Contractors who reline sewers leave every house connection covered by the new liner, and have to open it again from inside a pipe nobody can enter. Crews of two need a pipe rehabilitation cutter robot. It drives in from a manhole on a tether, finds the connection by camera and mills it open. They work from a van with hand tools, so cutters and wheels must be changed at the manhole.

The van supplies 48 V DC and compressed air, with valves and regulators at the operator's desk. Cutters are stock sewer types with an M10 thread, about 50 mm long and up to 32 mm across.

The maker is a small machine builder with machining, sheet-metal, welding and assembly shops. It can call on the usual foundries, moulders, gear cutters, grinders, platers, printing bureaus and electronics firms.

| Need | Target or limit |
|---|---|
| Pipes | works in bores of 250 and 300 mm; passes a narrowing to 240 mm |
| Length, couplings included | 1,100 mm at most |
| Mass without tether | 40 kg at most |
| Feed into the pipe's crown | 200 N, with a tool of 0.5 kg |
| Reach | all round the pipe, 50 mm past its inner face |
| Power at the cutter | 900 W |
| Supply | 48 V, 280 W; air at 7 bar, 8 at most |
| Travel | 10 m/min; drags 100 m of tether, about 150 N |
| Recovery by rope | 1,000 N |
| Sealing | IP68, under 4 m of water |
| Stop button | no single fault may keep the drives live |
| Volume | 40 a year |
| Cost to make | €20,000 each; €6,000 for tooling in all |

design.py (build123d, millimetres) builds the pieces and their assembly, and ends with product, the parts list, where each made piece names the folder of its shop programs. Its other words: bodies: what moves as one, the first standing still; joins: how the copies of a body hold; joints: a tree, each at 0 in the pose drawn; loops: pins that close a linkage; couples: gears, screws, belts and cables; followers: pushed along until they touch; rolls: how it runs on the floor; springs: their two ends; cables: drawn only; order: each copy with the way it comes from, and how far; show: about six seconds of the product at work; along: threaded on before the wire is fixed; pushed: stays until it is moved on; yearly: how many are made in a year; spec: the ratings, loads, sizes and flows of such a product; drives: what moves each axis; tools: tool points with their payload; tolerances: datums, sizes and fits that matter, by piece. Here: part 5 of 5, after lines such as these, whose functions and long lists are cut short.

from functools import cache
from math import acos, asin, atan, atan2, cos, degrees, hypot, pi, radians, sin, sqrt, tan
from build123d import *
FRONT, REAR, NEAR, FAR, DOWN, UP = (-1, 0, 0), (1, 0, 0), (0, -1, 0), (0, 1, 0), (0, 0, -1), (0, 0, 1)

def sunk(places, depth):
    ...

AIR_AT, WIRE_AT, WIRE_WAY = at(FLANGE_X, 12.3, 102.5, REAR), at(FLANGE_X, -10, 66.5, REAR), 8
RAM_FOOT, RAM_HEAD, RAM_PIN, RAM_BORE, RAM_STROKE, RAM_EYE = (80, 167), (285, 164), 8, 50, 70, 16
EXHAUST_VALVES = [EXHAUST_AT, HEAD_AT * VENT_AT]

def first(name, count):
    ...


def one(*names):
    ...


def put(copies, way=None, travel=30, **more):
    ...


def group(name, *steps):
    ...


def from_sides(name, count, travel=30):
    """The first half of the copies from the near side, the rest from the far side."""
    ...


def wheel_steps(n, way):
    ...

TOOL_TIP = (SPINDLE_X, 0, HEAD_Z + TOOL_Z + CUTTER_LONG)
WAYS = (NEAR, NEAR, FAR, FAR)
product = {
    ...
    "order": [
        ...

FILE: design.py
        put(first("End block", 2), UP), put(first("End strip", 2), UP), put(first("Block screw", 4), UP),
        put(first("Lug dowel", 2), UP), put("Cylinder lug-1", UP), put(first("Lug screw", 4), UP), put(one("Cylinder barrel", "Cylinder rod"), UP, 40), put("Foot pin-1", NEAR, 80),
        put(first("Pad rail", 2), UP), put("Pad base-1", UP, 50), put("Pad pin-1", NEAR, 140), put(first("Return spring", 2), UP),
        *from_sides("Pad link", 4), *from_sides("Foot bush", 4), *from_sides("Pivot bush", 4), *from_sides("Foot screw", 4), *from_sides("Pivot screw", 4),
        group("pad cover", put("Pad cover-1"), put("Pad crown-1", UP), put(first("Crown screw", 4), DOWN)), put("@pad cover", UP, 55), *from_sides("Pad screw", 6), put(first("Pad top screw", 4), UP),
        *[step for n, way in enumerate(WAYS, 1) for step in wheel_steps(n, way)], put("Hose plug-1", REAR),
    ],
    "show": [
        {"move": {"travel": 200}, "seconds": 1.2},
        {"move": {"clamp": RAM_STROKE}, "seconds": 0.8},
        {"move": {"head roll": 45, "lift": 20, "spindle": 720}, "seconds": 1.2},
        {"move": {"head roll": -45, "lift": 40, "spindle": 2160}, "seconds": 1.6},
        {"move": {"head roll": 0, "lift": 0, "spindle": 2880}, "seconds": 1},
        {"move": {"clamp": 0}, "seconds": 0.6},
    ],
    "spec": {
        "grams": 35000, "volts": 48, "watts": 280, "ip": 68,
        "flows": [{"of": "air", "bar": 7, "in": list(sunk([AIR_AT], -10)[0].position), "out": list(sunk([valve], -2)[0].position), "bore": 5}
                  for valve in EXHAUST_VALVES],  # the vanes carry the air from inlet to outlet
        "loads": [{"on": "Cutter-1", "newtons": 200, "way": list(DOWN), "at": list(TOOL_TIP)}, {"on": "Clevis-1", "newtons": 1000, "way": list(REAR)},  # feed; recovery by the tow rope
                  {"in": "Supply pipe-1", "bar": 8}],
    },
}
